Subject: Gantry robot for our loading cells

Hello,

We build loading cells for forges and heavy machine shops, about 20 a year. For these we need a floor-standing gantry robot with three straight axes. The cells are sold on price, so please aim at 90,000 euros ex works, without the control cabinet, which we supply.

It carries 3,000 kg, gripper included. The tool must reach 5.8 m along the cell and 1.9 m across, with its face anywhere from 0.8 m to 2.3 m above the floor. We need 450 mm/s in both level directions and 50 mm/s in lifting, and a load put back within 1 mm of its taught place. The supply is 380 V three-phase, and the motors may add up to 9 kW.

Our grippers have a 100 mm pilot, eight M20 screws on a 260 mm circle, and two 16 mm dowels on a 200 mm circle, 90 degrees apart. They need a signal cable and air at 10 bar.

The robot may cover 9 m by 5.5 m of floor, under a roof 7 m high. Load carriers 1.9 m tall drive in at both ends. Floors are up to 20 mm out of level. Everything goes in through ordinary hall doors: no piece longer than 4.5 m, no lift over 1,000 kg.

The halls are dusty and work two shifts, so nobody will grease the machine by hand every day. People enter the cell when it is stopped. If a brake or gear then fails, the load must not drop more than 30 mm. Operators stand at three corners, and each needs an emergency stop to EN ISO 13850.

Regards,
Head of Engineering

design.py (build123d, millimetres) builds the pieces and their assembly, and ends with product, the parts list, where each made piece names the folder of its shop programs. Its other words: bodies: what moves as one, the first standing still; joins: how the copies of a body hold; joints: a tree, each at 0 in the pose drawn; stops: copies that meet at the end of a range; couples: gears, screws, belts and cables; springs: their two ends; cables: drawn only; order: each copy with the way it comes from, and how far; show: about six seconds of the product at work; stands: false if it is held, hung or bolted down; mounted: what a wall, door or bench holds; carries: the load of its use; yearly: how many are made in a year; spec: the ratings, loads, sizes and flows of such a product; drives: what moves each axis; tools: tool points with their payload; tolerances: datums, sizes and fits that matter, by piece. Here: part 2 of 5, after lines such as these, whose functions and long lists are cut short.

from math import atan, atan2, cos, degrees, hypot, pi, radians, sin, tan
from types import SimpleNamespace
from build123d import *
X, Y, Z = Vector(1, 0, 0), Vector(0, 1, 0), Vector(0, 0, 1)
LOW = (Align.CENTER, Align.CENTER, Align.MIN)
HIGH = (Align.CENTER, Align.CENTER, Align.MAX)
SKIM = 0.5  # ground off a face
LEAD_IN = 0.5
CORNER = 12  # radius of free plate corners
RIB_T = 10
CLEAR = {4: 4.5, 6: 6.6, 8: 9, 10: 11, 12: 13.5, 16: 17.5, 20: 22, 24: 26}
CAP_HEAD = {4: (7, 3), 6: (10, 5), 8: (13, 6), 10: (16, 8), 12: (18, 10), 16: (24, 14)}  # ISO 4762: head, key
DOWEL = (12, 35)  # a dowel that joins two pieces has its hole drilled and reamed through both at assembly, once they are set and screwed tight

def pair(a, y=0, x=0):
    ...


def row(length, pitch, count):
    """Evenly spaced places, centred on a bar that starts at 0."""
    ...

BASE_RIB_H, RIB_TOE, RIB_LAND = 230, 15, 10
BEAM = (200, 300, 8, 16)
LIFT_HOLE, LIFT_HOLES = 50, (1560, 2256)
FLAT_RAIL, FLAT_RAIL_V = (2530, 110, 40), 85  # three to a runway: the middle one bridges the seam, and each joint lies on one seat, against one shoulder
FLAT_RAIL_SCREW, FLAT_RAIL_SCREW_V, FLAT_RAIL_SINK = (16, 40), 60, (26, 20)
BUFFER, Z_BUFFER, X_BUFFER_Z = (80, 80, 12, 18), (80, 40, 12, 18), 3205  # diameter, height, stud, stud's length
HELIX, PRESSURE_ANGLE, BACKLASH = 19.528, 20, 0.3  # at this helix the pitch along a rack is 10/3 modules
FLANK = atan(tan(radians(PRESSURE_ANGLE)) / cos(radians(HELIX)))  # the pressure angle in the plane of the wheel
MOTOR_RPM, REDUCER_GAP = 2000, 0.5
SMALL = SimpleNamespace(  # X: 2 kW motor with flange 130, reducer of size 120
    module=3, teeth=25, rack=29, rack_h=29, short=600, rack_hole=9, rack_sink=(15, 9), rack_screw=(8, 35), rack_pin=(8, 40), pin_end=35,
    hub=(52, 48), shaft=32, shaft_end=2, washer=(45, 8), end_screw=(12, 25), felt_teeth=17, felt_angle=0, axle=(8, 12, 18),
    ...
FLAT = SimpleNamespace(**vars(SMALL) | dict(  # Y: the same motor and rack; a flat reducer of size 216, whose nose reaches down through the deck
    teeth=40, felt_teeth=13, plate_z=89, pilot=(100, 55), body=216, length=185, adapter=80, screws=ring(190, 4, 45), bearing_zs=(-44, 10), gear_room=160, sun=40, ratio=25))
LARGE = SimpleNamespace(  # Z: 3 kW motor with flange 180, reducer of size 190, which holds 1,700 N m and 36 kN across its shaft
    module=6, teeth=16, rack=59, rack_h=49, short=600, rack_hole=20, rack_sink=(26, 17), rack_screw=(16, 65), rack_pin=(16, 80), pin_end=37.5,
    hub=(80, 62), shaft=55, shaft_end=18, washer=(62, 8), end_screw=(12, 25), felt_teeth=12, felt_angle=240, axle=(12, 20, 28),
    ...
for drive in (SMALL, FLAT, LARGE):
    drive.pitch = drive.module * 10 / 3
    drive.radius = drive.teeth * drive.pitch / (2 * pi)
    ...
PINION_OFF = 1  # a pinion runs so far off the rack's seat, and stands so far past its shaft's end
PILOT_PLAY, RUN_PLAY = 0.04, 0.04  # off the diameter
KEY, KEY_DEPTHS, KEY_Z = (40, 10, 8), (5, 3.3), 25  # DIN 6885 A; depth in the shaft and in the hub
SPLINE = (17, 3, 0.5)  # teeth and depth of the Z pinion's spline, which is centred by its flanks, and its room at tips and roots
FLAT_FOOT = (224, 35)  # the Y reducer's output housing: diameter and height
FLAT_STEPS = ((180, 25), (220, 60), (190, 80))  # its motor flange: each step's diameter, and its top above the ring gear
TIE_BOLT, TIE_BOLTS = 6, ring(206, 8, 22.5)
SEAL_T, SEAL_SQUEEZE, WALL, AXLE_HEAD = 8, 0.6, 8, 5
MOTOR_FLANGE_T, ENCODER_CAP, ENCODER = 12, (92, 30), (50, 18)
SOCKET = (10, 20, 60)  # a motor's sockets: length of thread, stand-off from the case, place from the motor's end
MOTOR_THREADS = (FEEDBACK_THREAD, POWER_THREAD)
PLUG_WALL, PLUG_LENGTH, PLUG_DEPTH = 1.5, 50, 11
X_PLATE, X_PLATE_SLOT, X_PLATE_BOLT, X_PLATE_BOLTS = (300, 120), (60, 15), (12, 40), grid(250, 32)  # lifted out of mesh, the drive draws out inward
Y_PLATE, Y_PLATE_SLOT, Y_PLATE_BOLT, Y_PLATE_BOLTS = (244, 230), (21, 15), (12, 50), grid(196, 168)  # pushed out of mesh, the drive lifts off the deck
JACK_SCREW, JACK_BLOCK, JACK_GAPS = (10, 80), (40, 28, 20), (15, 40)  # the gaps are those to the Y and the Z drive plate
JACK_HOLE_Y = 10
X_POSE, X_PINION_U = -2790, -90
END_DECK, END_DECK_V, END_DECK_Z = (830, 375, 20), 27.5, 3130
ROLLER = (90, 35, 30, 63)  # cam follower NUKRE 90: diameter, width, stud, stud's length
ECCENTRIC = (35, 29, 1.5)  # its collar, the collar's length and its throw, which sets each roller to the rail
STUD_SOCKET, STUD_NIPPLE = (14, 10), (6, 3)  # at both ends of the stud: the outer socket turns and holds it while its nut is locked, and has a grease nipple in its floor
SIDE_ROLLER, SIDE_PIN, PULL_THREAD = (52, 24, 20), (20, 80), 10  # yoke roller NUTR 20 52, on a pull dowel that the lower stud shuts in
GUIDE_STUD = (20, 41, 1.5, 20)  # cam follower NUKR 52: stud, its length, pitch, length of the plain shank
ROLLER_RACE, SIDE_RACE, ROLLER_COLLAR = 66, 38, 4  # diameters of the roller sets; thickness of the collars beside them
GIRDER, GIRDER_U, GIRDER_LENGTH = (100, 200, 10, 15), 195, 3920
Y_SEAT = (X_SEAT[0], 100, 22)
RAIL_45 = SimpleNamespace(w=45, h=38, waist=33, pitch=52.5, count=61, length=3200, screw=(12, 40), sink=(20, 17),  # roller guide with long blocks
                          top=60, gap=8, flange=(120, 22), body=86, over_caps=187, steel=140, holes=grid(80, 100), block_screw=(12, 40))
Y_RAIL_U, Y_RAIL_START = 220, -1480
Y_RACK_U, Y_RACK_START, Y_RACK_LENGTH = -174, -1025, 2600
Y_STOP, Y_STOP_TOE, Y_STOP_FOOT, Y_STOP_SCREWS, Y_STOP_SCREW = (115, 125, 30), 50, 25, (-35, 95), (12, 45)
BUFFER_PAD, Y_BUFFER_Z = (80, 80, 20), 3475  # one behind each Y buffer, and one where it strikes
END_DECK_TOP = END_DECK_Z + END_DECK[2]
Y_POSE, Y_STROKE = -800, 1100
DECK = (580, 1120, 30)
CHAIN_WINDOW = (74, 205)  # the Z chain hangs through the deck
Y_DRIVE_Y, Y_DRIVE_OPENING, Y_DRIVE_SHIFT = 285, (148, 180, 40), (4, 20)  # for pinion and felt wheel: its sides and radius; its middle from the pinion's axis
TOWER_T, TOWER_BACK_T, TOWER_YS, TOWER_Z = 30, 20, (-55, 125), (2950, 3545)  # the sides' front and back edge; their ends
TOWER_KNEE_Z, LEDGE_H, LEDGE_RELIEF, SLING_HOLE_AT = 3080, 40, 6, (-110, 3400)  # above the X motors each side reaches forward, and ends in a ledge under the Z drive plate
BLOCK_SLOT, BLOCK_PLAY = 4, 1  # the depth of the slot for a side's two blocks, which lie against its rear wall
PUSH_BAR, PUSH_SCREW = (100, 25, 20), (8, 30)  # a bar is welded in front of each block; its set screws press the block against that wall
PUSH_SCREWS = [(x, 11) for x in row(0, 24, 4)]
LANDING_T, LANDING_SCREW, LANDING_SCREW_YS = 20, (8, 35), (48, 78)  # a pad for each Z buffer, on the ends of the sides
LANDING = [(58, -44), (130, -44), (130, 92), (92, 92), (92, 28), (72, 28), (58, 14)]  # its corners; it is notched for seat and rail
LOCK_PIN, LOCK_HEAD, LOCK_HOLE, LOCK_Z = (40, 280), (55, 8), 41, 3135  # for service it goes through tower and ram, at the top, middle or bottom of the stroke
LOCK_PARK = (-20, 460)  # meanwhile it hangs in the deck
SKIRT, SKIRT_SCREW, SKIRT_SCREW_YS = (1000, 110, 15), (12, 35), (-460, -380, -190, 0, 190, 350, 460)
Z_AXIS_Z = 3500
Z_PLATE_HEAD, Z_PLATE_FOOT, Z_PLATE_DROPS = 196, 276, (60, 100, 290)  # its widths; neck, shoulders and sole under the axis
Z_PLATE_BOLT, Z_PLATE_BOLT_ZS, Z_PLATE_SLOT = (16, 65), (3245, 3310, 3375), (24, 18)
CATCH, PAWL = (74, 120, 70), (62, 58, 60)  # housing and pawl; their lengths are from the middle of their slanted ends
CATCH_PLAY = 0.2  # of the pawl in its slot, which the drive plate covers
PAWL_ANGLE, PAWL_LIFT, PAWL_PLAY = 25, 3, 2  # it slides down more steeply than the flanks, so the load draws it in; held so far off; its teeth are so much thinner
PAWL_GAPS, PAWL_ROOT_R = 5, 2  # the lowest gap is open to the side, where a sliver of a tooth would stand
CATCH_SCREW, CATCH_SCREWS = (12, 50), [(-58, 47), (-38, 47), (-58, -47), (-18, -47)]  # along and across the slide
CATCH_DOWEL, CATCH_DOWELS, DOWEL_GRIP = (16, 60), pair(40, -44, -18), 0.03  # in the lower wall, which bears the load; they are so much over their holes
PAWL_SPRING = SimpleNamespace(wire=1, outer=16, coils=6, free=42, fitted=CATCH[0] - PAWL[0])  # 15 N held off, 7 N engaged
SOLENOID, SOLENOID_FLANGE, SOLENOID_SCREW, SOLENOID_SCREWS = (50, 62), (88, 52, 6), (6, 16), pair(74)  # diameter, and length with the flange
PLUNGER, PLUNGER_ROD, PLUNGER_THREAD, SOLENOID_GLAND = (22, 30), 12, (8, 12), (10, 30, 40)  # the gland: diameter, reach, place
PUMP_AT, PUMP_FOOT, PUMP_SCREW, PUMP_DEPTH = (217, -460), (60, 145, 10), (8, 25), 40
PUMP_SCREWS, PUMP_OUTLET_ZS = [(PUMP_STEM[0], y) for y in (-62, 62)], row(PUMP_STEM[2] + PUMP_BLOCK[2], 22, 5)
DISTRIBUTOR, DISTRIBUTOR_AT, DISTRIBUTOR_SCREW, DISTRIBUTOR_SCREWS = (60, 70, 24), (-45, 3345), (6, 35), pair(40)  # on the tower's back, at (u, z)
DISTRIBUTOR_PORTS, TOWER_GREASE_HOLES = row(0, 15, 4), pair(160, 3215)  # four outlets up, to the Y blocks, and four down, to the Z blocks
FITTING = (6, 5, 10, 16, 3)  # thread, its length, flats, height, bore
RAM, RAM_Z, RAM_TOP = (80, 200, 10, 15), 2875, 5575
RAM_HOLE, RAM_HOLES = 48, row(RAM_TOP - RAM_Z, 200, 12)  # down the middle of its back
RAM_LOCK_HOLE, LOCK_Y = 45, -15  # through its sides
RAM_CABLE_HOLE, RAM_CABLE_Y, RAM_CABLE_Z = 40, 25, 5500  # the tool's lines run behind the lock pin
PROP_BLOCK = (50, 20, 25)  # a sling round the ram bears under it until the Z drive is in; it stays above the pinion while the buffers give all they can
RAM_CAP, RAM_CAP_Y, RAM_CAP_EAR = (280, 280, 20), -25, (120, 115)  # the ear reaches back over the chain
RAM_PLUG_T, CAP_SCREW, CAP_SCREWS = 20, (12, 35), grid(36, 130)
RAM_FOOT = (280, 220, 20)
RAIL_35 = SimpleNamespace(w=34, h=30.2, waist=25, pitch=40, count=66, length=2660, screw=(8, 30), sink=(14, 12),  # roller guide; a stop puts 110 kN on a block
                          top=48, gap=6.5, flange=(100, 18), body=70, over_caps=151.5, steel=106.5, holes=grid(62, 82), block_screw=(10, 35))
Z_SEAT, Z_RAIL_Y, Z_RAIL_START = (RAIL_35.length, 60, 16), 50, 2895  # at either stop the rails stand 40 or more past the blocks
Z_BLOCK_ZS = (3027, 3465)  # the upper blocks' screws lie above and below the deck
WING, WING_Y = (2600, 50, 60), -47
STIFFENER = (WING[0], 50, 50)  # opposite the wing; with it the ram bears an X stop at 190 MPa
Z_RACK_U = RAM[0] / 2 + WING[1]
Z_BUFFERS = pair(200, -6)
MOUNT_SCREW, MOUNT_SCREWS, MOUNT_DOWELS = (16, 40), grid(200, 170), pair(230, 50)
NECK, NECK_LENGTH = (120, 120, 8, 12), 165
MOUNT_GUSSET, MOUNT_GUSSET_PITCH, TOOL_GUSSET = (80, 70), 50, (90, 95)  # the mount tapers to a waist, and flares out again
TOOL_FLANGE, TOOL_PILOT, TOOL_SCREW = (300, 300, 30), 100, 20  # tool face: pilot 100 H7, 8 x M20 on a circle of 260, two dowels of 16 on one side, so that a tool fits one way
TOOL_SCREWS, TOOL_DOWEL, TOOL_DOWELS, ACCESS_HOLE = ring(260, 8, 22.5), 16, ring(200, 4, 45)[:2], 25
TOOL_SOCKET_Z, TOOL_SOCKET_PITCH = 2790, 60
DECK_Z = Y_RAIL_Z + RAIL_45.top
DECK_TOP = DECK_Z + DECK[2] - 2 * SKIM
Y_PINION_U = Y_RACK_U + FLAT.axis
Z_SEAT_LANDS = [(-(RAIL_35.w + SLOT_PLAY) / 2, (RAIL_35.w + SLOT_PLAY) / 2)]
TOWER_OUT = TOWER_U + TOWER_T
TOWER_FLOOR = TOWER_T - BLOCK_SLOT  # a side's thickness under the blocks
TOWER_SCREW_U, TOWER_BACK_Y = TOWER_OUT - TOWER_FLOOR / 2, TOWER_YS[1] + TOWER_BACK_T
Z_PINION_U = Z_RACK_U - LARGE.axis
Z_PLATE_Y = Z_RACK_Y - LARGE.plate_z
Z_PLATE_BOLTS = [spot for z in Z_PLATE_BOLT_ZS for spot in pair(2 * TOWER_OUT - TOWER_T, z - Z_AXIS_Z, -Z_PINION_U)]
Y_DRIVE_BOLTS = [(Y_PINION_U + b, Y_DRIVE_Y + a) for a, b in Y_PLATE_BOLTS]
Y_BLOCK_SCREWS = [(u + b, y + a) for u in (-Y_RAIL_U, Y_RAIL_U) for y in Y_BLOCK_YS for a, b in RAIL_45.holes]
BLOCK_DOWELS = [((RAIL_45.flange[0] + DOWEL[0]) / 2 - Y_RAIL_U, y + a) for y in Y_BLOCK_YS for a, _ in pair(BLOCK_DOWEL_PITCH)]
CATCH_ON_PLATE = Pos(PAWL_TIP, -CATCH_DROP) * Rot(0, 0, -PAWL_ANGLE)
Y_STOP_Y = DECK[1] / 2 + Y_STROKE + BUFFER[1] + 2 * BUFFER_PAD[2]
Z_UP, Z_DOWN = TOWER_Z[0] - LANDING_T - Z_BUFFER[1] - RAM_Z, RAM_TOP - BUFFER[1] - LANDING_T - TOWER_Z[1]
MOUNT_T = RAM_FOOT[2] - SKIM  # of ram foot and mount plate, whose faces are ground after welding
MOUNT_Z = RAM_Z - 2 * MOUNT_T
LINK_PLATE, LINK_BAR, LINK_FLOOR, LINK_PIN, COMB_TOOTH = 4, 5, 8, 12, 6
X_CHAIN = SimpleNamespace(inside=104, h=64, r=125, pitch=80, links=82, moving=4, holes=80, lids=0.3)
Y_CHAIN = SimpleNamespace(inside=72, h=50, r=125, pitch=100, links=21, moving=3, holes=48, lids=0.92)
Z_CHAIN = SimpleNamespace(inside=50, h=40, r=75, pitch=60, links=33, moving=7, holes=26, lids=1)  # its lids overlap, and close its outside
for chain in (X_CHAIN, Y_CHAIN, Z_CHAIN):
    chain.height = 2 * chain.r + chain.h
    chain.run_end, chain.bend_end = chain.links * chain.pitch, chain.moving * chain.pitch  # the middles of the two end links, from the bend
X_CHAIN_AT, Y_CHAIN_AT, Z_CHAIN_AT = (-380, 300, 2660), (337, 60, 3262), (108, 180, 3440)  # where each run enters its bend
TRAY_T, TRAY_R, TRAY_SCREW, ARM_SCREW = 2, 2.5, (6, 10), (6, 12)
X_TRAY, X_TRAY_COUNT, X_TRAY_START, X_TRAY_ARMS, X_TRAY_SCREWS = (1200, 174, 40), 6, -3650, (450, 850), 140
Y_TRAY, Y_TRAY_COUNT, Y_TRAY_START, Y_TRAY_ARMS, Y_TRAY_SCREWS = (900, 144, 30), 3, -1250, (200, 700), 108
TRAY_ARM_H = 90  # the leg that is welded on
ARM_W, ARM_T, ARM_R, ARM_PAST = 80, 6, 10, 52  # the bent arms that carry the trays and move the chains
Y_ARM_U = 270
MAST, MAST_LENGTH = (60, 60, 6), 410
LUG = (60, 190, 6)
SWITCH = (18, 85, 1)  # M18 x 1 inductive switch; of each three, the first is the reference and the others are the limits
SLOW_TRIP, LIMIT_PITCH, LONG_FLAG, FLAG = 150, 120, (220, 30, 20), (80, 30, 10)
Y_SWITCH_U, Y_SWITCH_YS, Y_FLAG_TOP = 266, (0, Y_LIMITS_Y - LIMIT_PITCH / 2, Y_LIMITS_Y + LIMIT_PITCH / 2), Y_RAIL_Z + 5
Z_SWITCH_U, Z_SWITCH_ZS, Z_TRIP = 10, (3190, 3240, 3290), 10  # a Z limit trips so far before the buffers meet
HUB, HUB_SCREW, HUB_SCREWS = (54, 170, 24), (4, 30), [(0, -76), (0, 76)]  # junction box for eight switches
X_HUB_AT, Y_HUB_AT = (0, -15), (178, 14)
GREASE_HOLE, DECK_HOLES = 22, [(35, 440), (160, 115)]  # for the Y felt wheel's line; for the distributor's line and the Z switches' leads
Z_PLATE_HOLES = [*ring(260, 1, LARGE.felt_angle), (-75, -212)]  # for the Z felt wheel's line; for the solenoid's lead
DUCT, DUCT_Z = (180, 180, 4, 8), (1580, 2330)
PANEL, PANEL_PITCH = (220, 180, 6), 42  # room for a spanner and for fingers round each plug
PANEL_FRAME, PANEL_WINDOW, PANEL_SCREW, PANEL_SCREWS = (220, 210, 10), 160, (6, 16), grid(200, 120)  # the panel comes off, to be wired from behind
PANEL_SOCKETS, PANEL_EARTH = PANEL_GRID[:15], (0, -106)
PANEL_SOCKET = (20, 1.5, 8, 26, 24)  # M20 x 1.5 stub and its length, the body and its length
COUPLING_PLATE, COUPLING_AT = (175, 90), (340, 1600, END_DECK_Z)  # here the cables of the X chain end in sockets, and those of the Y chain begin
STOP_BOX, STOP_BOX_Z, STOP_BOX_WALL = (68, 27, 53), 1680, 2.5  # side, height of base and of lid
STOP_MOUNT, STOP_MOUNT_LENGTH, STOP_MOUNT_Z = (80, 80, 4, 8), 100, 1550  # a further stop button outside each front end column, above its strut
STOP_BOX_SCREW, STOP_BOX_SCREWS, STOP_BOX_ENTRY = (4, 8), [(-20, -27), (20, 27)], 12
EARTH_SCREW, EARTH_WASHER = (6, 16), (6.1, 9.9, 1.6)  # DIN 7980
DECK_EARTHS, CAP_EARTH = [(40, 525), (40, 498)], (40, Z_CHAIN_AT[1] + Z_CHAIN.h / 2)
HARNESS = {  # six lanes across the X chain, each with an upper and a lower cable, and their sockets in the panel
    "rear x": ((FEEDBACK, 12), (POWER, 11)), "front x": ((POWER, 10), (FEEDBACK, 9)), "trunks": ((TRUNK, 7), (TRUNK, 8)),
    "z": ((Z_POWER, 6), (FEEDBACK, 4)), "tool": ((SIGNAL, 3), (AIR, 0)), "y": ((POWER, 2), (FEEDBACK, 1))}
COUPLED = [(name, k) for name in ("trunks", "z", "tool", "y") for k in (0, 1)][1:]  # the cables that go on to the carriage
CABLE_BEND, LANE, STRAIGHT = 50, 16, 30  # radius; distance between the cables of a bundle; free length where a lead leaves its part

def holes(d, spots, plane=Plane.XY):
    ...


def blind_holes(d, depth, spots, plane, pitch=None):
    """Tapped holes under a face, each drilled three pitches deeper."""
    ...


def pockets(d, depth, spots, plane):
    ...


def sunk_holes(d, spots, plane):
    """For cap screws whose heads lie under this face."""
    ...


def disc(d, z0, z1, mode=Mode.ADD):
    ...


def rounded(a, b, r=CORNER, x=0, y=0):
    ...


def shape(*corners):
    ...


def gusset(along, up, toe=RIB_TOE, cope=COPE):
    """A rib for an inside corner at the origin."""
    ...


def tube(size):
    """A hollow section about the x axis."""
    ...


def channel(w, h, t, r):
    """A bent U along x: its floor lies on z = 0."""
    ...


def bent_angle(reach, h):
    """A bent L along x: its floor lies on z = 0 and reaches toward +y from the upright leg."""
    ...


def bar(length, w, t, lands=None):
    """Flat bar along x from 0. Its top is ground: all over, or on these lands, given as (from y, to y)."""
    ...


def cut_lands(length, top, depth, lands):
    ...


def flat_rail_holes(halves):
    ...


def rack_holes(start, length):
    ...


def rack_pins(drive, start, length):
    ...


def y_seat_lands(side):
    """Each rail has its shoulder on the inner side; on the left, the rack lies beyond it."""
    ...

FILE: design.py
def y_seat(side):
    """Lies along the bridge; its +y is the bridge's left."""
    start, across = -Y_SEAT[0] / 2, -side * (Y_RAIL_U - GIRDER_U)
    rail = [Y_RAIL_START + y for y in row(RAIL_45.length, RAIL_45.pitch, RAIL_45.count)]
    with BuildPart() as seat:
        bar(*Y_SEAT, y_seat_lands(side))
        holes(RAIL_45.screw[0], [(y - start, across) for y in rail])
        holes(Y_STOP_SCREW[0], [(end * (Y_STOP_Y + y) - start, across) for end in (-1, 1) for y in Y_STOP_SCREWS])
        if side < 0:
            under_rack = -GIRDER_U - Y_RACK_U - SMALL.rack_hole
            holes(SMALL.rack_screw[0], [(y - start, under_rack) for y in rack_holes(Y_RACK_START, Y_RACK_LENGTH)])
            holes(SMALL.rack_pin[0], [(y - start, under_rack) for y in rack_pins(SMALL, Y_RACK_START, Y_RACK_LENGTH)])
    return seat.part


def make_left_y_seat():
    return y_seat(-1)


def make_right_y_seat():
    return y_seat(1)


def make_y_stop():
    length, h, t = Y_STOP
    with BuildPart() as stop:
        extrude(shape((-Y_STOP_TOE, 0), (length, 0), (length, Y_STOP_FOOT), (2.5 * t, Y_STOP_FOOT), (t, h), (0, h), (0, Y_STOP_FOOT), (-Y_STOP_TOE, Y_STOP_FOOT)), t)
        holes(CLEAR[Y_STOP_SCREW[0]], [(x, t / 2) for x in Y_STOP_SCREWS], Plane.XZ)
    return stop.part


def make_buffer_pad():
    with BuildPart() as pad:
        Box(*BUFFER_PAD, align=LOW)
        holes(BUFFER[2], [(0, 0)])
    return pad.part


def make_flag():
    with BuildPart() as flag:
        Box(*FLAG, align=LOW)
    return flag.part


def make_long_flag():
    with BuildPart() as flag:
        Box(*LONG_FLAG, align=LOW)
    return flag.part


def drive_plate(drive, size, slot, slots):
    """With the seat of its reducer, and the thread for its felt wheel. The reducer's screws are sunk in the side toward the rack."""
    with BuildPart() as plate:
        with BuildSketch():
            RectangleRounded(*size, CORNER / 2)
            with Locations(*slots):
                SlotOverall(*slot, rotation=90, mode=Mode.SUBTRACT)
        extrude(amount=drive.plate_t)
        holes(drive.pilot[0], [(0, 0)])
        chamfer(plate.edges().filter_by(GeomType.CIRCLE).group_by(SortBy.RADIUS)[-1].sort_by(Axis.Z)[-1], LEAD_IN)
        sunk_holes(drive.screw[0], drive.screws, Plane(Vector(), X, -Z))
        holes(drive.axle[0], drive.felt_at)
    return plate.part


def make_x_drive_plate():
    return drive_plate(SMALL, X_PLATE, X_PLATE_SLOT, [(x, 0) for x, _ in X_PLATE_BOLTS[::2]])


def make_y_drive_plate():
    return drive_plate(FLAT, Y_PLATE, Y_PLATE_SLOT, Y_PLATE_BOLTS)


def end_washer(drive):
    with BuildPart() as washer:
        Cylinder(drive.washer[0] / 2, drive.washer[1], align=LOW)
        chamfer(washer.edges().filter_by(GeomType.CIRCLE).sort_by(Axis.Z)[-1], 2 * LEAD_IN)
        holes(CLEAR[drive.end_screw[0]], [(0, 0)])
    return washer.part


def make_pinion_washer():
    return end_washer(SMALL)


def make_z_pinion_washer():
    return end_washer(LARGE)


# ---- Carriage
def make_deck():
    t = DECK_TOP - DECK_Z
    with BuildPart() as deck:
        with BuildSketch():
            RectangleRounded(*DECK[:2], CORNER)
            with Locations((0, TOWER_BACK_Y)):  # open to the front, for tower and Z drive
                Rectangle(2 * TOWER_OUT, DECK[1], align=(Align.CENTER, Align.MAX), mode=Mode.SUBTRACT)
            with Locations((Z_CHAIN_AT[0], Z_CHAIN_AT[1] + Z_CHAIN.height)):
                Rectangle(*CHAIN_WINDOW, align=(Align.CENTER, Align.MAX), mode=Mode.SUBTRACT)
            with Locations((Y_PINION_U + Y_DRIVE_SHIFT[0], Y_DRIVE_Y + Y_DRIVE_SHIFT[1])):
                RectangleRounded(*Y_DRIVE_OPENING, mode=Mode.SUBTRACT)
        extrude(amount=t)
        holes(Y_PLATE_BOLT[0], Y_DRIVE_BOLTS)
        holes(CLEAR[RAIL_45.block_screw[0]], Y_BLOCK_SCREWS)
        holes(DOWEL[0], BLOCK_DOWELS)
        holes(PUMP_SCREW[0], [(PUMP_AT[0] + a, PUMP_AT[1] + b) for a, b in PUMP_SCREWS])
        holes(HUB_SCREW[0], [(Y_HUB_AT[0] + a, Y_HUB_AT[1] + b) for a, b in HUB_SCREWS])
        holes(SWITCH[0], [(Y_SWITCH_U, y) for y in Y_SWITCH_YS])
        holes(GREASE_HOLE, DECK_HOLES)
        holes(LOCK_HOLE, [LOCK_PARK])
        holes(EARTH_SCREW[0], DECK_EARTHS)
        blind_holes(SKIRT_SCREW[0], 2 * SKIRT_SCREW[0], [(y, 0) for y in SKIRT_SCREW_YS], Plane((-DECK[0] / 2, 0, t / 2), Y, -X))
    return deck.part


def tower_slot(side):
    """Its walls."""
    rear = Z_RAIL_Y + RAIL_35.flange[0] / 2
    return sorted((side * rear, side * (rear - RAIL_35.flange[0] - BLOCK_PLAY)))


def on_tower(side, spots):
    """From (y, z) on the carriage to a side's own x, which runs up from its foot, and y."""
    return [(z - TOWER_Z[0], side * y) for y, z in spots]


def tower_outline(side, stock=0):
    """stock: what is left on the drive plate's seat, to be ground off."""
    (front, back), (foot, top) = TOWER_YS, TOWER_Z
    seat, toe, ledge = Z_PLATE_Y - stock, Z_PLATE_Y - LARGE.plate_t, Z_AXIS_Z - Z_PLATE_DROPS[2]
    corners = [(back, foot), (back, top), (front, top), (seat, DECK_TOP), (seat, ledge + stock), (toe, ledge + stock), (toe, ledge - LEDGE_H), (front, TOWER_KNEE_Z), (front, foot)]
    with BuildSketch() as outline:
        Polygon(*on_tower(side, corners)[::-side], align=None)
        with Locations(*on_tower(side, [(Z_PLATE_Y, ledge)])):
            Circle(LEDGE_RELIEF, mode=Mode.SUBTRACT)
    return outline.sketch


def tower_side(side):
    """The face toward the ram is on top."""
    length = TOWER_Z[1] - TOWER_Z[0]
    with BuildPart() as plate:
        extrude(tower_outline(side), TOWER_T)
        cut_lands(length, TOWER_T, BLOCK_SLOT, [tower_slot(side)])
        block_screws = on_tower(-side, [(Z_RAIL_Y + b, z + a) for z in Z_BLOCK_ZS for a, b in RAIL_35.holes])
        sunk_holes(RAIL_35.block_screw[0], block_screws, Plane(Vector(), X, -Z))
        holes(LOCK_HOLE, on_tower(side, [(LOCK_Y, LOCK_Z)]))
        holes(LIFT_HOLE, on_tower(side, [SLING_HOLE_AT]))
        blind_holes(Z_PLATE_BOLT[0], 2 * Z_PLATE_BOLT[0], [(z - TOWER_Z[0], 0) for z in Z_PLATE_BOLT_ZS], Plane((0, side * Z_PLATE_Y, TOWER_T / 2), X, -side * Y))
        for x, way in ((0, -X), (length, X)):
            blind_holes(LANDING_SCREW[0], 2.25 * LANDING_SCREW[0], [(y, 0) for y in LANDING_SCREW_YS], Plane((x, 0, TOWER_FLOOR / 2), side * Y, way))
    return plate.part


def make_left_tower_side():
    return tower_side(-1)


def make_right_tower_side():
    return tower_side(1)


def make_push_bar():
    with BuildPart() as bar:
        Box(*PUSH_BAR, align=(Align.CENTER, Align.MIN, Align.MIN))
        holes(PUSH_SCREW[0], PUSH_SCREWS)
    return bar.part


def make_landing_pad():
    with BuildPart() as pad:
        extrude(shape(*LANDING), LANDING_T)
        holes(CLEAR[LANDING_SCREW[0]], [(TOWER_SCREW_U, y) for y in LANDING_SCREW_YS])
    return pad.part


def make_tower_back():
    """y runs up from its foot; the face toward the ram is on top."""
    u, z = DISTRIBUTOR_AT
    with BuildPart() as plate:
        Box(2 * TOWER_OUT, DECK_TOP + TOWER_BACK_T - TOWER_Z[0], TOWER_BACK_T, align=(Align.CENTER, Align.MIN, Align.MIN))
        holes(DISTRIBUTOR_SCREW[0], [(u + a, z + b - TOWER_Z[0]) for a, b in DISTRIBUTOR_SCREWS])
        holes(GREASE_HOLE, [(a, b - TOWER_Z[0]) for a, b in TOWER_GREASE_HOLES])
        holes(SWITCH[0], [(Z_SWITCH_U, height - TOWER_Z[0]) for height in Z_SWITCH_ZS])
    return plate.part


def make_skirt():
    length, h, t = SKIRT
    with BuildPart() as skirt:
        extrude(shape((-length / 2, 0), (-length / 2, -h / 3), (h - length / 2, -h), (length / 2 - h, -h), (length / 2, -h / 3), (length / 2, 0)), t)
        holes(CLEAR[SKIRT_SCREW[0]], [(y, (DECK_Z - DECK_TOP) / 2) for y in SKIRT_SCREW_YS])
    return skirt.part


def make_jack_block():
    with BuildPart() as block:
        Box(*JACK_BLOCK, align=(Align.CENTER, Align.MIN, Align.MIN))
        holes(JACK_SCREW[0], [(0, JACK_HOLE_Y)])
    return block.part


def on_z_plate(spots):
    """From along and across the catch's slide."""
    return [tuple((CATCH_ON_PLATE * Pos(*spot)).position)[:2] for spot in spots]


def make_z_drive_plate():
    """About the pinion's axis. Its sole stands on the tower's ledges, which take the ram's load."""
    head, (neck, shoulders, sole) = Z_PLATE_HEAD / 2, Z_PLATE_DROPS
    left, right = (x for x, _ in pair(Z_PLATE_FOOT, x=-Z_PINION_U))
    with BuildPart() as plate:
        with BuildSketch() as outline:
            Polygon((right, -sole), (right, -shoulders), (head, -neck), (head, head), (-head, head), (-head, -neck), (left, -shoulders), (left, -sole), align=None)
            fillet(outline.vertices().group_by(Axis.Y)[-1], CORNER)
            with Locations(*Z_PLATE_BOLTS):
                SlotOverall(*Z_PLATE_SLOT, mode=Mode.SUBTRACT)
        extrude(amount=LARGE.plate_t)
        holes(LARGE.pilot[0], [(0, 0)])
        chamfer(plate.edges().filter_by(GeomType.CIRCLE).group_by(SortBy.RADIUS)[-1].sort_by(Axis.Z)[-1], LEAD_IN)
        holes(CLEAR[LARGE.screw[0]], LARGE.screws)
        holes(CLEAR[CATCH_SCREW[0]], on_z_plate(CATCH_SCREWS))
        holes(CATCH_DOWEL[0], on_z_plate(CATCH_DOWELS))
        holes(GREASE_HOLE, Z_PLATE_HOLES)
        holes(LARGE.axle[0], LARGE.felt_at)
    return plate.part


def make_catch_housing():
    """The pawl slides along x, toward the slanted end at the origin; the face for the drive plate lies on z = 0."""
    (length, w, t), (_, slot_w, slot_t) = CATCH, PAWL
    with BuildPart() as housing:
        Box(2 * length, w, t, align=HIGH)
        split(bisect_by=Plane.YZ.rotated((0, 0, PAWL_ANGLE)), keep=Keep.BOTTOM)
        Box(2 * length, slot_w + CATCH_PLAY, slot_t + CATCH_PLAY, align=HIGH, mode=Mode.SUBTRACT)
        blind_holes(CATCH_SCREW[0], 2 * CATCH_SCREW[0], CATCH_SCREWS, Plane.XY)
        holes(CATCH_DOWEL[0], CATCH_DOWELS)
        blind_holes(SOLENOID_SCREW[0], 2 * SOLENOID_SCREW[0], SOLENOID_SCREWS, Plane((-length, 0, -(slot_t + CATCH_PLAY) / 2), Y, -X))
    return housing.part


def pawl_back():
    slide = X.rotate(Axis.Z, -PAWL_ANGLE)
    return Plane(-PAWL[0] * slide, z_dir=-slide)


def pawl_gap(depth):
    """Half the width of a gap, along the rack, at this depth under the tips."""
    return (LARGE.pitch / 2 + PAWL_PLAY) / 2 + (LARGE.module - depth) * tan(FLANK)


def make_catch_pawl():
    """The tip of its middle tooth lies at the origin, and points along x. The teeth have the rack's pitch, flanks and helix."""
    (length, w, t), depth, lean = PAWL, 2.25 * LARGE.module, tan(radians(HELIX))
    gaps = row(LARGE.pitch - lean * t, LARGE.pitch, PAWL_GAPS)
    edge = [(-down, y + side * pawl_gap(down)) for y in gaps for down, side in ((0, -1), (depth, -1), (depth, 1), (0, 1))]
    with BuildPart() as pawl:
        Box(2 * length, w, t, rotation=(0, 0, -PAWL_ANGLE))
        with BuildSketch(Plane.XY.offset(-t / 2)) as beyond:
            Polygon((-depth, -2 * length), (2 * length, -2 * length), (2 * length, edge[-1][1]), *edge[:1:-1], align=None)
            fillet(beyond.vertices().group_by(Axis.X)[0], PAWL_ROOT_R)
        extrude(amount=t * hypot(1, lean), dir=Vector(0, lean, 1).normalized(), mode=Mode.SUBTRACT)
        blind_holes(PLUNGER_THREAD[0], PLUNGER_THREAD[1] + 2, [(0, 0)], pawl_back())
    return pawl.part


def make_pawl_spring():
    with BuildPart() as spring:
        disc(PAWL_SPRING.outer, 0, PAWL_SPRING.fitted)
        holes(PAWL_SPRING.outer - 2 * PAWL_SPRING.wire, [(0, 0)])
    return spring.part


# ---- Ram; its tube, seats and wing lie along x, from the foot up
def make_ram():
    with BuildPart() as ram:
        extrude(tube(RAM), RAM_TOP - RAM_PLUG_T - RAM_Z)
        back = Plane.XY.offset(RAM[1] / 2)
        pockets(RAM_HOLE, 2 * RAM[2], [(x, 0) for x in RAM_HOLES], back)
        pockets(RAM_CABLE_HOLE, 2 * RAM[2], [(RAM_CABLE_Z - RAM_Z, 0)], back)
        holes(RAM_LOCK_HOLE, [(LOCK_Z - RAM_Z + k * Z_DOWN / 2, LOCK_Y) for k in range(3)], Plane.XZ)
    return ram.part


def make_prop_block():
    with BuildPart() as block:
        Box(*PROP_BLOCK, align=LOW)
    return block.part


def make_z_seat():
    with BuildPart() as seat:
        bar(*Z_SEAT, Z_SEAT_LANDS)
        holes(RAIL_35.screw[0], [(x, 0) for x in row(Z_SEAT[0], RAIL_35.pitch, RAIL_35.count)])
    return seat.part


def make_wing():
    under_rack = RAM[0] / 2 + WING[1] / 2 - Z_RACK_U + LARGE.rack_hole
    with BuildPart() as wing:
        bar(*WING)
        face = Plane.XY.offset(WING[2] - SKIM)
        blind_holes(LARGE.rack_screw[0], 1.75 * LARGE.rack_screw[0], [(x, under_rack) for x in rack_holes(0, WING[0])], face)
        holes(LARGE.rack_pin[0], [(x, under_rack) for x in rack_pins(LARGE, 0, WING[0])])
    return wing.part


def make_stiffener():
    with BuildPart() as stiffener:
        Box(*STIFFENER, align=(Align.MIN, Align.CENTER, Align.MIN))
    return stiffener.part


def make_ram_cap():
    with BuildPart() as cap:
        with BuildSketch() as outline:
            with Locations((0, RAM_CAP_Y)):
                Rectangle(*RAM_CAP[:2])
            with Locations((RAM_CAP[0] / 2, RAM_CAP_Y + RAM_CAP[1] / 2)):
                Rectangle(*RAM_CAP_EAR, align=(Align.MAX, Align.MIN))
            fillet(outline.vertices(), CORNER)
        extrude(amount=RAM_CAP[2])
        holes(CLEAR[CAP_SCREW[0]], CAP_SCREWS)
        holes(Z_BUFFER[2], Z_BUFFERS)
        holes(EARTH_SCREW[0], [CAP_EARTH])
    return cap.part


def make_ram_plug():
    with BuildPart() as plug:
        extrude(rounded(*RAM[:2], RAM[3]), RAM_PLUG_T)
        holes(CAP_SCREW[0], CAP_SCREWS)
    return plug.part


def make_ram_foot():
    with BuildPart() as foot:
        extrude(rounded(*RAM_FOOT[:2]), MOUNT_T)
        holes(RAM_HOLE, [(0, RAM_CABLE_Y)])
        holes(MOUNT_SCREW[0], MOUNT_SCREWS)
        holes(DOWEL[0], MOUNT_DOWELS)
        holes(Z_BUFFER[2], Z_BUFFERS)
    return foot.part


def make_mount_plate():
    with BuildPart() as plate:
        extrude(rounded(*RAM_FOOT[:2]), MOUNT_T)
        holes(RAM_HOLE, [(0, RAM_CABLE_Y)])
        holes(CLEAR[MOUNT_SCREW[0]], MOUNT_SCREWS)
        holes(DOWEL[0], MOUNT_DOWELS)
    return plate.part


def make_neck():
    with BuildPart() as neck:
        extrude(tube(NECK), NECK_LENGTH)
        with Locations(*[(TOOL_SOCKET_Z - MOUNT_Z + NECK_LENGTH, y, 0) for y, _ in pair(TOOL_SOCKET_PITCH)]):
            Cylinder(PANEL_SOCKET[0] / 2, NECK[1], align=HIGH, mode=Mode.SUBTRACT)
    return neck.part


def make_mount_gusset():
    with BuildPart() as rib:
        extrude(gusset(*MOUNT_GUSSET, toe=RIB_LAND), RIB_T)
    return rib.part

def make_tool_gusset():
    with BuildPart() as rib:
        extrude(gusset(*TOOL_GUSSET, toe=RIB_LAND), RIB_T)
    return rib.part


def make_tool_flange():
    """Lies with the tool's face up."""
    with BuildPart() as flange:
        extrude(rounded(*TOOL_FLANGE[:2], 2 * CORNER), TOOL_FLANGE[2] - SKIM)
        holes(TOOL_PILOT, [(0, 0)])
        chamfer(flange.edges().filter_by(GeomType.CIRCLE).group_by(SortBy.RADIUS)[-1].sort_by(Axis.Z)[-1], LEAD_IN)
        holes(TOOL_SCREW, TOOL_SCREWS)
        holes(TOOL_DOWEL, TOOL_DOWELS)
        holes(ACCESS_HOLE, MOUNT_SCREWS)  # for the driver, to the screws above
    return flange.part


# ---- Cable ways
def tray(size, arms, screws, chain, chain_end):
    length, w, h = size
    with BuildPart() as part:
        extrude(channel(w, h, TRAY_T, TRAY_R), length)
        holes(CLEAR[TRAY_SCREW[0]], [(x, y) for x in arms for y, _ in pair(screws)] + [(chain_end, y) for y, _ in pair(chain.holes)])
    return part.part


def make_x_tray():
    return tray(X_TRAY, X_TRAY_ARMS, X_TRAY_SCREWS, X_CHAIN, (X_POSE + X_CHAIN_AT[0] + X_CHAIN.run_end - X_TRAY_START) % X_TRAY[0])


def make_y_tray():
    return tray(Y_TRAY, Y_TRAY_ARMS, Y_TRAY_SCREWS, Y_CHAIN, (Y_POSE + Y_CHAIN_AT[1] + Y_CHAIN.run_end - Y_TRAY_START) % Y_TRAY[0])


def tray_arm(middle, w, screws):
    with BuildPart() as arm:
        extrude(bent_angle(middle + w / 2, TRAY_ARM_H), ARM_W / 2, both=True)
        holes(TRAY_SCREW[0], [(0, y) for y, _ in pair(screws, x=middle)])
    return arm.part


def make_x_tray_arm():
    return tray_arm(X_CHAIN_AT[1] - BEAM[0] / 2, X_TRAY[1], X_TRAY_SCREWS)


def make_y_tray_arm():
    return tray_arm(Y_CHAIN_AT[0] - GIRDER_U - GIRDER[0] / 2, Y_TRAY[1], Y_TRAY_SCREWS)


def chain_arm(middle, h, chain):
    with BuildPart() as arm:
        extrude(bent_angle(middle + min(ARM_PAST, chain.inside / 2 + 2 * LINK_PLATE), h), ARM_W / 2, both=True)
        holes(CLEAR[ARM_SCREW[0]], [(0, y) for y, _ in pair(chain.holes, x=middle)])
    return arm.part


def make_x_chain_arm():
    return chain_arm(X_CHAIN_AT[1] - END_DECK_V - END_DECK[1] / 2, END_DECK_TOP - X_CHAIN_AT[2] - X_CHAIN.height, X_CHAIN)


def make_y_chain_arm():
    return chain_arm(Y_CHAIN_AT[0] - Y_ARM_U, Y_CHAIN_AT[2] + Y_CHAIN.height + ARM_T - DECK_TOP, Y_CHAIN)


def make_mast():
    w, h, t = MAST
    with BuildPart() as mast:
        with BuildSketch(Plane.YZ):
            Polygon((0, 0), (w, 0), (w, t), (t, t), (t, h), (0, h), align=None)
        extrude(amount=MAST_LENGTH)
        holes(CLEAR[ARM_SCREW[0]], [(Z_CHAIN_AT[2] + Z_CHAIN.bend_end - DECK_TOP, y) for y, _ in pair(Z_CHAIN.holes, x=w / 2)])
    return mast.part


def make_chain_lug():
    with BuildPart() as lug:
        Box(*LUG, align=(Align.CENTER, Align.MAX, Align.MIN))
        holes(CLEAR[ARM_SCREW[0]], pair(Z_CHAIN.holes, Z_CHAIN_AT[2] + Z_CHAIN.run_end - RAM_TOP))
    return lug.part


def stop_tube(size, length, x):
    """Lies along x from its foot, with its outer face up; that carries a stop button's box."""
    with BuildPart() as part:
        extrude(tube(size), length)
        pockets(STOP_BOX_SCREW[0], size[1] / 2, [(x - b, a) for a, b in STOP_BOX_SCREWS], Plane.XY.offset(size[1] / 2))
        pockets(STOP_BOX_ENTRY, size[1] / 2, [(x, 0)], Plane.XY.offset(size[1] / 2))
    return part.part


def make_duct():
    return stop_tube(DUCT, DUCT_Z[1] - DUCT_Z[0], STOP_BOX_Z - DUCT_Z[0])


def make_stop_mount():
    return stop_tube(STOP_MOUNT, STOP_MOUNT_LENGTH, STOP_MOUNT_LENGTH / 2)


def make_panel_frame():
    """Its ear, away from the column, takes the cabinet's earth lead."""
    length, w, t = PANEL_FRAME
    with BuildPart() as frame:
        extrude(rounded(length, w, CORNER / 2, y=(PANEL[1] - w) / 2), t)
        extrude(rounded(PANEL_WINDOW, PANEL_WINDOW), t, mode=Mode.SUBTRACT)
        holes(PANEL_SCREW[0], PANEL_SCREWS)
        holes(EARTH_SCREW[0], [PANEL_EARTH])
    return frame.part


def coupling_spot(name, k):
    """Where a cable's socket stands on the coupling plate, in the order of the Y chain's lanes."""
    return (k - 0.5) * -PANEL_PITCH, COUPLING_AT[0] - GIRDER_U - GIRDER[0] / 2 + (list(HARNESS).index(name) - 3.5) * PANEL_PITCH


def make_coupling_plate():
    reach, w = COUPLING_PLATE
    with BuildPart() as plate:
        extrude(bent_angle(reach, TRAY_ARM_H), w / 2, both=True)
        holes(PANEL_SOCKET[0], [coupling_spot(*line) for line in COUPLED])
    return plate.part


def make_socket_panel():
    with BuildPart() as panel:
        extrude(rounded(*PANEL[:2], CORNER / 2), PANEL[2])
        holes(PANEL_SOCKET[0], PANEL_SOCKETS)
        holes(CLEAR[PANEL_SCREW[0]], PANEL_SCREWS)
    return panel.part


# ---- Bought: guides
def make_flat_rail():
    with BuildPart() as rail:
        Box(*FLAT_RAIL, align=(Align.MIN, Align.CENTER, Align.MIN))
        chamfer(rail.edges().filter_by(Axis.X), 2 * LEAD_IN)
        with Locations(*[(x, FLAT_RAIL_SCREW_V - FLAT_RAIL_V, FLAT_RAIL[2]) for x in flat_rail_holes(2)]):
            CounterBoreHole(CLEAR[FLAT_RAIL_SCREW[0]] / 2, FLAT_RAIL_SINK[0] / 2, FLAT_RAIL_SINK[1], FLAT_RAIL[2])
    return rail.part


def make_roller_stud():
    """Its shoulder seats on z = 0, and the stud points up; the eccentric stands at the middle of its range."""
    (_, w, stud, length), (flats, depth) = ROLLER, STUD_SOCKET
    with BuildPart() as part:
        with Locations((-ECCENTRIC[2], 0)):
            Cylinder((ECCENTRIC[0] - PILOT_PLAY) / 2, ECCENTRIC[1], align=LOW)
        disc(stud, 0, length)
        chamfer(part.edges().filter_by(GeomType.CIRCLE).sort_by(Axis.Z)[-1], 3 * LEAD_IN)
        disc(ROLLER_RACE - 2 * ROLLER_COLLAR, -w - 5, 0)
        disc(ROLLER_RACE, -w - ROLLER_COLLAR + 4, -2 * ROLLER_COLLAR)
        for z in (-w - 5, length - depth):
            extrude(Pos(0, 0, z) * hexagon(flats), depth, mode=Mode.SUBTRACT)
        disc(STUD_NIPPLE[0], length - depth, length - depth + STUD_NIPPLE[1])
    return part.part


def make_roller():
    d, w = ROLLER[:2]
    with BuildPart() as part:
        disc(d, -w - ROLLER_COLLAR, -ROLLER_COLLAR)
        chamfer(part.edges().filter_by(GeomType.CIRCLE), 2 * LEAD_IN)
        holes(ROLLER_RACE - 2 * ROLLER_COLLAR + 1, [(0, 0)])
        disc(ROLLER_RACE + RUN_PLAY, -w - RUN_PLAY, -2 * ROLLER_COLLAR + RUN_PLAY, Mode.SUBTRACT)
    return part.part


def make_side_roller_hub():
    _, w, bore = SIDE_ROLLER
    with BuildPart() as part:
        Cylinder(SIDE_RACE / 2 - 3, w + 1)
        Cylinder(SIDE_RACE / 2, w - 2 * ROLLER_COLLAR)
        holes(bore, [(0, 0)])
    return part.part


def make_guide_stud():
    """About the middle of its roller; the stud points up."""
    d, length, _, _ = GUIDE_STUD
    shoulder = SIDE_ROLLER[1] / 2 + 1
    with BuildPart() as part:
        disc(d, shoulder, shoulder + length)
        chamfer(part.edges().filter_by(GeomType.CIRCLE).sort_by(Axis.Z)[-1], 3 * LEAD_IN)
        Cylinder(SIDE_RACE / 2 - 3, 2 * shoulder)
        Cylinder(SIDE_RACE / 2, SIDE_ROLLER[1] - 2 * ROLLER_COLLAR)
        extrude(Pos(0, 0, -shoulder) * hexagon(d / 2), STUD_SOCKET[1], mode=Mode.SUBTRACT)
        disc(STUD_NIPPLE[0], STUD_SOCKET[1] - shoulder - STUD_NIPPLE[1], 0)
    return part.part


def side_roller(d):
    w = SIDE_ROLLER[1]
    with BuildPart() as part:
        Cylinder(d / 2, w)
        chamfer(part.edges().filter_by(GeomType.CIRCLE), 2 * LEAD_IN)
        holes(SIDE_RACE - 5, [(0, 0)])
        Cylinder((SIDE_RACE + RUN_PLAY) / 2, w - 2 * ROLLER_COLLAR + 2 * RUN_PLAY, mode=Mode.SUBTRACT)
    return part.part


def make_side_roller_pin():
    """Its pulling thread is at the end on z = 0."""
    with BuildPart() as pin:
        add(dowel(SIDE_PIN))
        disc(PULL_THREAD, 0, 2 * PULL_THREAD, Mode.SUBTRACT)
    return pin.part


def make_lock_pin():
    with BuildPart() as pin:
        disc(LOCK_PIN[0], -LOCK_PIN[1], 0)
        chamfer(pin.edges().filter_by(GeomType.CIRCLE).sort_by(Axis.Z)[0], 8 * LEAD_IN)
        disc(LOCK_HEAD[0], 0, LOCK_HEAD[1])
        chamfer(pin.edges().filter_by(GeomType.CIRCLE).sort_by(Axis.Z)[-1], 3 * LEAD_IN)
    return pin.part


def rail_section(size, play=0):
    w, n, h = size.w / 2 + play, size.waist / 2 + play, size.h
    half = [(w - 2 * LEAD_IN, -play), (w, 2 * LEAD_IN), (w, h * 0.45), (n, h * 0.58), (n, h * 0.68), (w, h * 0.8), (w, h * 0.95 + play), (w - h * 0.05, h + play)]
    with BuildSketch(Plane.YZ) as section:
        Polygon(*half, *[(-y, z) for y, z in half[::-1]], align=None)
    return section.sketch


def profile_rail(size):
    with BuildPart() as rail:
        extrude(rail_section(size), size.length)
        with Locations(*[(x, 0, size.h) for x in row(size.length, size.pitch, size.count)]):
            CounterBoreHole(CLEAR[size.screw[0]] / 2, size.sink[0] / 2, size.sink[1], size.h)
    return rail.part


def grease_port(size):
    """In a block's end cap, above the rail."""
    return Vector(size.over_caps / 2, 0, (size.h + size.top) / 2 - 1)


def guide_block(size):
    with BuildPart() as block:
        with Locations((0, 0, size.top)):
            Box(size.steel, size.body, size.top - size.gap, align=HIGH)
            Box(size.steel, *size.flange, align=HIGH)
        chamfer(block.edges().filter_by(Axis.X).group_by(Axis.Z)[-1], 2 * LEAD_IN)
        with Locations((0, 0, size.gap)):  # end caps with their seals
            Box(size.over_caps, size.body - 2, size.top - size.gap - 2, align=LOW)
        extrude(rail_section(size, 0.05), size.over_caps, both=True, mode=Mode.SUBTRACT)
        with Locations(*[(x, y, size.top) for x, y in size.holes]):
            Cylinder(size.block_screw[0] / 2, size.flange[1], align=HIGH, mode=Mode.SUBTRACT)
        pockets(FITTING[0], FITTING[1] + 2, [(0, 0)], Plane(grease_port(size), z_dir=X))
    return block.part


def buffer(size):
    d, h, stud, length = size
    with BuildPart() as part:
        disc(d, 0, h)
        fillet(part.edges().filter_by(GeomType.CIRCLE).sort_by(Axis.Z)[-1], d / 4)
        disc(stud, -length, 0)
    return part.part


# ---- Bought: racks, pinions and felt wheels
def rack(drive, length):
    """Along x from 0, teeth toward +y, seat on z = 0. Each end lies in the middle of a gap."""
    m, p, side, h = drive.module, drive.pitch, drive.rack, drive.rack_h
    lean = tan(radians(HELIX))
    tip, root = p / 4 - m * tan(FLANK), p / 4 + 1.25 * m * tan(FLANK)
    middles = [(k + 0.5) * p - lean * side / 2 for k in range(-2, round(length / p) + 2)]
    teeth = [point for x in middles for point in ((x - root, h - 2.25 * m), (x - tip, h), (x + tip, h), (x + root, h - 2.25 * m))]
    with BuildPart() as part:
        extrude(shape((teeth[0][0], 0), (teeth[-1][0], 0), *teeth[::-1]), side * hypot(1, lean), dir=Vector(lean, 0, 1).normalized())
        split(bisect_by=Plane.YZ)
        split(bisect_by=Plane.YZ.offset(length), keep=Keep.BOTTOM)
        with Locations(*[(x, drive.rack_hole, side) for x in rack_holes(0, length)]):
            CounterBoreHole(CLEAR[drive.rack_screw[0]] / 2, drive.rack_sink[0] / 2, drive.rack_sink[1], side)
        holes(drive.rack_pin[0], [(x, drive.rack_hole) for x in rack_pins(drive, 0, length)])
    return part.part


def helical_wheel(drive, teeth, hand, off, backlash, addendum=1):
    """Teeth as wide as the rack, so far off its seat; in the middle of the rack one points toward -y."""
    r = teeth * drive.pitch / (2 * pi)
    base, tip, root = r * cos(FLANK), r + addendum * drive.module, r - 1.25 * drive.module
    involute = lambda radius: (roll := (max(radius / base, 1) ** 2 - 1) ** 0.5) - atan(roll)
    half = lambda radius: (drive.pitch / 2 - backlash) / (2 * r) + involute(r) - involute(radius)
    width = drive.rack
    twist = hand * width * tan(radians(HELIX)) / r
    point = lambda radius, angle: (radius * cos(angle), radius * sin(angle))
    with BuildSketch() as outline:
        with BuildLine():
            for k in range(teeth):
                a, step = 2 * pi * k / teeth - pi / 2 + twist * (off / width - 1 / 2), 2 * pi / teeth
                low = max(base, root + 0.1)
                for s in (-1, 1):
                    Line(point(root, a + s * half(low)), point(low, a + s * half(low)))
                    ThreePointArc(*[point(radius, a + s * half(radius)) for radius in (low, r, tip)])
                Line(point(tip, a - half(tip)), point(tip, a + half(tip)))
                Line(point(root, a + half(low)), point(root, a + step - half(low)))
        make_face()
    return Pos(0, 0, off) * Solid.extrude_linear_with_rotation(outline.sketch.face(), (0, 0, 0), (0, 0, width), degrees(twist))


def shaft_end(drive, in_hub=False):
    """The section that a pinion sits on, or its bore: round for the keyed sizes, splined for the large one."""
    r, (count, depth, room), play = drive.shaft / 2, SPLINE, PILOT_PLAY * (not in_hub)
    with BuildSketch() as section:
        if drive is LARGE:
            Circle(r - depth + room * in_hub)
            with PolarLocations(r - depth, count):
                Rectangle(2 * (depth + room * in_hub), 1.5 * depth - play)
        else:
            Circle(r - play / 2)
    return section.sketch


def pinion(drive):
    with BuildPart() as part:
        add(helical_wheel(drive, drive.teeth, 1, PINION_OFF, BACKLASH))
        disc(drive.hub[0], drive.rack, drive.hub[1])
        extrude(shaft_end(drive, in_hub=True), 2 * drive.hub[1], both=True, mode=Mode.SUBTRACT)
        if drive is LARGE:  # washer and screw are sunk, to clear the ram
            disc(drive.washer[0] + 2, 0, drive.shaft_end - PINION_OFF, Mode.SUBTRACT)
        else:
            Box(drive.shaft / 2 + KEY_DEPTHS[1], KEY[1], 4 * drive.hub[1], align=(Align.MIN, Align.CENTER, Align.CENTER), mode=Mode.SUBTRACT)
    return part.part


def felt_wheel(drive):
    with BuildPart() as part:
        add(helical_wheel(drive, drive.felt_teeth, -1, 0, 2 * BACKLASH, 0.8))
        holes(drive.axle[1], [(0, 0)])
    return part.part


def felt_axle(drive):
    thread, journal, collar = drive.axle
    with BuildPart() as part:
        with BuildSketch(Plane.XY.offset(-AXLE_HEAD)):
            RegularPolygon(collar / 2 - 1, 6, major_radius=False)
        extrude(amount=AXLE_HEAD - 0.2)
        disc(journal - 0.1, -1, drive.rack + 1)
        disc(collar - 4, drive.rack + 0.2, drive.plate_z)
        disc(thread, drive.plate_z, drive.plate_z + 1.5 * thread)
    return part.part


def make_key():
    with BuildPart() as key:
        with BuildSketch():
            SlotOverall(*KEY[:2])
        extrude(amount=KEY[2])
        chamfer(key.faces().sort_by(Axis.Z)[0].edges() + key.faces().sort_by(Axis.Z)[-1].edges(), LEAD_IN)
    return key.part


# ---- Bought: planetary reducers. The output flange lies on z = 0; teeth are left off
def shaft_seal(drive):
    """A radial lip seal on z = 0; its lip is drawn into the shaft."""
    r, outside = drive.bearing[0] / 2, drive.bearing[1] / 2
    with BuildPart() as seal:
        with BuildSketch(Plane.XZ):
            Polygon((r + 1, 0), (outside, 0), (outside, SEAL_T), (outside - 2.5, SEAL_T), (outside - 2.5, 2), (r + 3, 2), (r + 3, SEAL_T - 1),
                    (r + 1, SEAL_T - 1), (r - SEAL_SQUEEZE, SEAL_T - 2), (r - SEAL_SQUEEZE, SEAL_T - 3), align=None)
        revolve(axis=Axis.Z)
    return seal.part


def bearing(bore, outside, width):
    """On z = 0, running on its shaft."""
    with BuildPart() as part:
        disc(outside, 0, width)
        holes(bore + RUN_PLAY, [(0, 0)])
        for z in (0, width - 1):
            with BuildSketch(Plane.XY.offset(z)):
                Circle((bore + 3 * outside) / 8)
                Circle((3 * bore + outside) / 8, mode=Mode.SUBTRACT)
            extrude(amount=1, mode=Mode.SUBTRACT)
    return part.part


def reducer_stations(drive):
    """Along the axis: the two output bearings, the gear room's ends, the input bearing."""
    return *drive.bearing_zs, drive.bearing_zs[1] + drive.bearing[2] + 2, drive.length - drive.adapter - WALL, drive.length - drive.adapter


def reducer_pilot(drive, case):
    disc(drive.pilot[0] - PILOT_PLAY, -drive.pilot[1], 0)
    chamfer(case.edges().filter_by(GeomType.CIRCLE).sort_by(Axis.Z)[0], LEAD_IN)


def reducer_bores(drive):
    """Bearing seats, gear room, the motor's seat, and the threads at both ends."""
    _, _, room, room_end, _ = reducer_stations(drive)
    disc(drive.bearing[1], -drive.pilot[1], room, Mode.SUBTRACT)
    disc(drive.gear_room, room, room_end, Mode.SUBTRACT)
    disc(drive.input_bearing[1], room_end, drive.length, Mode.SUBTRACT)
    disc(drive.motor_pilot, drive.length - WALL, drive.length, Mode.SUBTRACT)
    pockets(drive.screw[0], 2.25 * drive.screw[0], drive.screws, Plane(Vector(), X, -Z))
    pockets(drive.motor_screw[0], 2.25 * drive.motor_screw[0], drive.motor_screws, Plane.XY.offset(drive.length))


def reducer_case(drive):
    input_z = drive.length - drive.adapter
    with BuildPart() as case:
        reducer_pilot(drive, case)
        disc(drive.body, 0, input_z)
        with BuildSketch(Plane.XY.offset(input_z)):
            RectangleRounded(drive.flange, drive.flange, CORNER / 2)
        extrude(amount=drive.adapter)
        reducer_bores(drive)
    return case.part


def make_y_reducer_case():
    with BuildPart() as case:
        reducer_pilot(FLAT, case)
        disc(FLAT_FOOT[0], 0, FLAT_FOOT[1])
        fillet(case.edges().filter_by(GeomType.CIRCLE).sort_by(Axis.Z)[-1], 6 * LEAD_IN)
        reducer_bores(FLAT)
    return case.part


def make_y_ring_gear():
    with BuildPart() as ring_gear:
        disc(FLAT.body, FLAT_FOOT[1], FLAT.length - FLAT.adapter)
        chamfer(ring_gear.edges().filter_by(GeomType.CIRCLE).sort_by(Axis.Z)[-1], 1.5 * WALL)
        reducer_bores(FLAT)
    return ring_gear.part


def make_y_motor_flange():
    base = FLAT.length - FLAT.adapter
    with BuildPart() as flange:
        for (d, top), (_, foot) in zip(FLAT_STEPS, ((0, 0), *FLAT_STEPS)):
            disc(d, base + foot, base + top)
        chamfer(flange.edges().filter_by(GeomType.CIRCLE).group_by(SortBy.RADIUS)[-1], 2 * LEAD_IN)
        with Locations(Plane.XY.offset(base + FLAT_STEPS[1][1])), Locations(*TIE_BOLTS):  # their heads
            Cylinder(CAP_HEAD[TIE_BOLT][0] / 2, TIE_BOLT, align=LOW)
        reducer_bores(FLAT)
    return flange.part


def reducer_output(drive):
    """Shaft and planet carriers."""
    _, _, room, room_end, _ = reducer_stations(drive)
    end, shoulder = drive.shaft_end - drive.flange_z, drive.hub[1] - drive.flange_z
    stage = (room_end - room - 2 - WALL) / drive.stages
    with BuildPart() as part:
        disc(drive.bearing[0], shoulder, room + 1)
        extrude(Plane.XY.offset(end) * shaft_end(drive), shoulder - end)
        for k in range(drive.stages + 1):
            disc(drive.gear_room - 6, room + 1 + k * stage, room + 1 + k * stage + WALL)
        with Locations(Plane.XY.offset(room + 2)), PolarLocations((drive.gear_room + drive.sun) / 4, 3):
            Cylinder((drive.gear_room - drive.sun) / 4 - REDUCER_GAP, drive.stages * stage, align=LOW)
        disc(drive.sun + REDUCER_GAP, room + 1 + WALL, room_end, Mode.SUBTRACT)
        disc(drive.end_screw[0], end, end + 2.25 * drive.end_screw[0], Mode.SUBTRACT)
        if drive is not LARGE:
            with BuildSketch(Plane((drive.shaft / 2 - KEY_DEPTHS[0], 0, KEY_Z - drive.flange_z), Z, X)):
                SlotOverall(*KEY[:2])
            extrude(amount=KEY[2], mode=Mode.SUBTRACT)
    return part.part


def reducer_input(drive):
    """Sun gear and the keyed hub for the motor's shaft."""
    _, _, room, _, input_z = reducer_stations(drive)
    d, length, key = drive.motor_shaft
    with BuildPart() as part:
        disc(drive.sun, room + 2 + WALL, input_z)
        disc(drive.input_bearing[0], input_z - 2, drive.length - WALL)
        for z in (input_z - 2 - RUN_PLAY, input_z + drive.input_bearing[2] + RUN_PLAY):  # shoulder and circlip
            disc(drive.input_bearing[0] + 6, z, z + 2)
        disc(d, drive.length - length - 1, drive.length, Mode.SUBTRACT)
        with Locations((0, 0, drive.length - length)):
            Box(d / 2 + KEY_DEPTHS[1], key, length, align=(Align.MIN, Align.CENTER, Align.MIN), mode=Mode.SUBTRACT)
    return part.part


# ---- Bought: servo motors. The flange lies on z = 0, the sockets on +x.
def motor_stations(drive):
    """Along the axis: front bearing, stator, brake, rear bearing, encoder."""
    back = drive.motor_length - ENCODER_CAP[1]
    rear = back - 4 - drive.rear_bearing[2]
    return 4, 4 + drive.front_bearing[2] + WALL, rear - 2 - drive.brake[1], rear, back


def motor_sockets(drive):
    """Feedback, then power."""
    return [(drive.flange / 2 + SOCKET[1], y) for y in (-SOCKET[1], SOCKET[1])]


def motor_case(drive):
    front, _, _, rear, back = motor_stations(drive)
    waist = 2 * hypot(*drive.motor_screws[0]) - CAP_HEAD[drive.motor_screw[0]][0] - 4
    socket_z = drive.motor_length - SOCKET[2]
    with BuildPart() as case:
        disc(drive.motor_pilot - PILOT_PLAY, -6, 0)
        chamfer(case.edges().filter_by(GeomType.CIRCLE).sort_by(Axis.Z)[0], LEAD_IN)
        extrude(rounded(drive.flange, drive.flange, CORNER / 2), MOTOR_FLANGE_T)
        with BuildSketch():
            Rectangle(drive.flange - 2, drive.flange - 2)
            Rectangle(waist, waist, rotation=45, mode=Mode.INTERSECT)
        extrude(amount=back)
        disc(ENCODER_CAP[0], back, drive.motor_length)
        fillet(case.edges().filter_by(GeomType.CIRCLE).sort_by(Axis.Z)[-1], WALL)
        for (x, y), thread in zip(motor_sockets(drive), MOTOR_THREADS):
            side = thread + 2 * PLUG_WALL
            with Locations((x - SOCKET[1] / 2, y, socket_z)):
                Box(SOCKET[1] + side, side, side, align=LOW)
            with Locations((x, y, socket_z)):
                Cylinder(thread / 2, SOCKET[0], align=HIGH)
        disc(drive.front_bearing[0] + 1, -6, front, Mode.SUBTRACT)
        disc(drive.front_bearing[1], front, back / 2, Mode.SUBTRACT)
        disc(drive.stator[0], front + drive.front_bearing[2] + 2, rear - 2, Mode.SUBTRACT)
        disc(drive.rear_bearing[1], back / 2, back - 4, Mode.SUBTRACT)
        disc(drive.rear_bearing[0], back / 2, back, Mode.SUBTRACT)
        disc(ENCODER_CAP[0] - 2 * WALL, back, drive.motor_length - 4, Mode.SUBTRACT)
        holes(CLEAR[drive.motor_screw[0]], drive.motor_screws)
    return case.part


def motor_stator(drive):
    outside, bore, length = drive.stator
    with BuildPart() as part:
        disc(outside - WALL, 0, length)  # the winding
        disc(outside, WALL, length - WALL)
        holes(bore, [(0, 0)])
    return part.part


def motor_brake(drive):
    d, length = drive.brake
    with BuildPart() as part:
        disc(d, 0, length)
        holes(drive.rear_bearing[0] + 1, [(0, 0)])
        disc(d - 2 * WALL, WALL - 0.3, 2 * WALL + 0.3, Mode.SUBTRACT)  # the room of the friction disc, released
    return part.part


def make_encoder():
    with BuildPart() as part:
        disc(ENCODER[0], 0, ENCODER[1])
        disc(9, 0, ENCODER[1] - 4, Mode.SUBTRACT)
    return part.part


def motor_rotor(drive):
    front, stator, brake, _, back = motor_stations(drive)
    d, length, key = drive.motor_shaft
    with BuildPart() as part:
        disc(d - PILOT_PLAY, -length, 0)
        chamfer(part.edges().filter_by(GeomType.CIRCLE).sort_by(Axis.Z)[0], LEAD_IN)
        with Locations((0, 0, 4 - length)):
            Box(d / 2 + 3, key - PILOT_PLAY, length - 16, align=(Align.MIN, Align.CENTER, Align.MIN))
        disc(drive.front_bearing[0], -6, stator + WALL)
        disc(drive.front_bearing[0] + 6, front + drive.front_bearing[2] + 0.1, stator + WALL)
        disc(drive.stator[1] - 2, stator + WALL, stator + drive.stator[2] - WALL)
        disc(drive.rear_bearing[0], stator + WALL, back - 5)
        disc(drive.brake[0] - 3 * WALL, brake + WALL, brake + 2 * WALL)
        disc(8, back - 5, back + ENCODER[1] - 6)
    return part.part


# ---- Bought: cable chains. Each is drawn as its long run, and as its bend with the short run, which rides along the other
def link_plates(chain, links):
    """Side plates in the xz plane, for links given as (place, length)."""
    with BuildSketch(Plane.XZ) as plates:
        for place, length in links:
            a, b, c = length / 2 - 1.5, chain.h / 2, chain.h / 6
            with Locations(place):
                Polygon((-a + c, -b), (a - c, -b), (a, c - b), (a, b - c), (a - c, b), (-a + c, b), (-a, b - c), (-a, c - b), align=None)
        pivots = [place * Pos(length / 2, 0) for place, length in links[:-1]]
        with Locations(*pivots):
            Rectangle(chain.h / 2, chain.h / 2)
            Circle(LINK_PIN / 2, mode=Mode.SUBTRACT)
    return plates.sketch


def end_link(chain, place, width):
    """The floor of an end link, with the comb that the cables are tied to; its two threaded steel bushes are drawn as one with it"""
    with Locations(place):
        Box(chain.pitch / 2, width, LINK_FLOOR, align=LOW)
        with Locations((chain.pitch / 4, 0)), GridLocations(0, LANE, 1, chain.inside // LANE):
            Box(chain.pitch / 4, COMB_TOOTH, LINK_FLOOR, align=(Align.MIN, Align.CENTER, Align.MIN))
        with Locations(*[(0, y) for y, _ in pair(chain.holes)]):
            Cylinder(ARM_SCREW[0] / 2, LINK_FLOOR, align=LOW, mode=Mode.SUBTRACT)
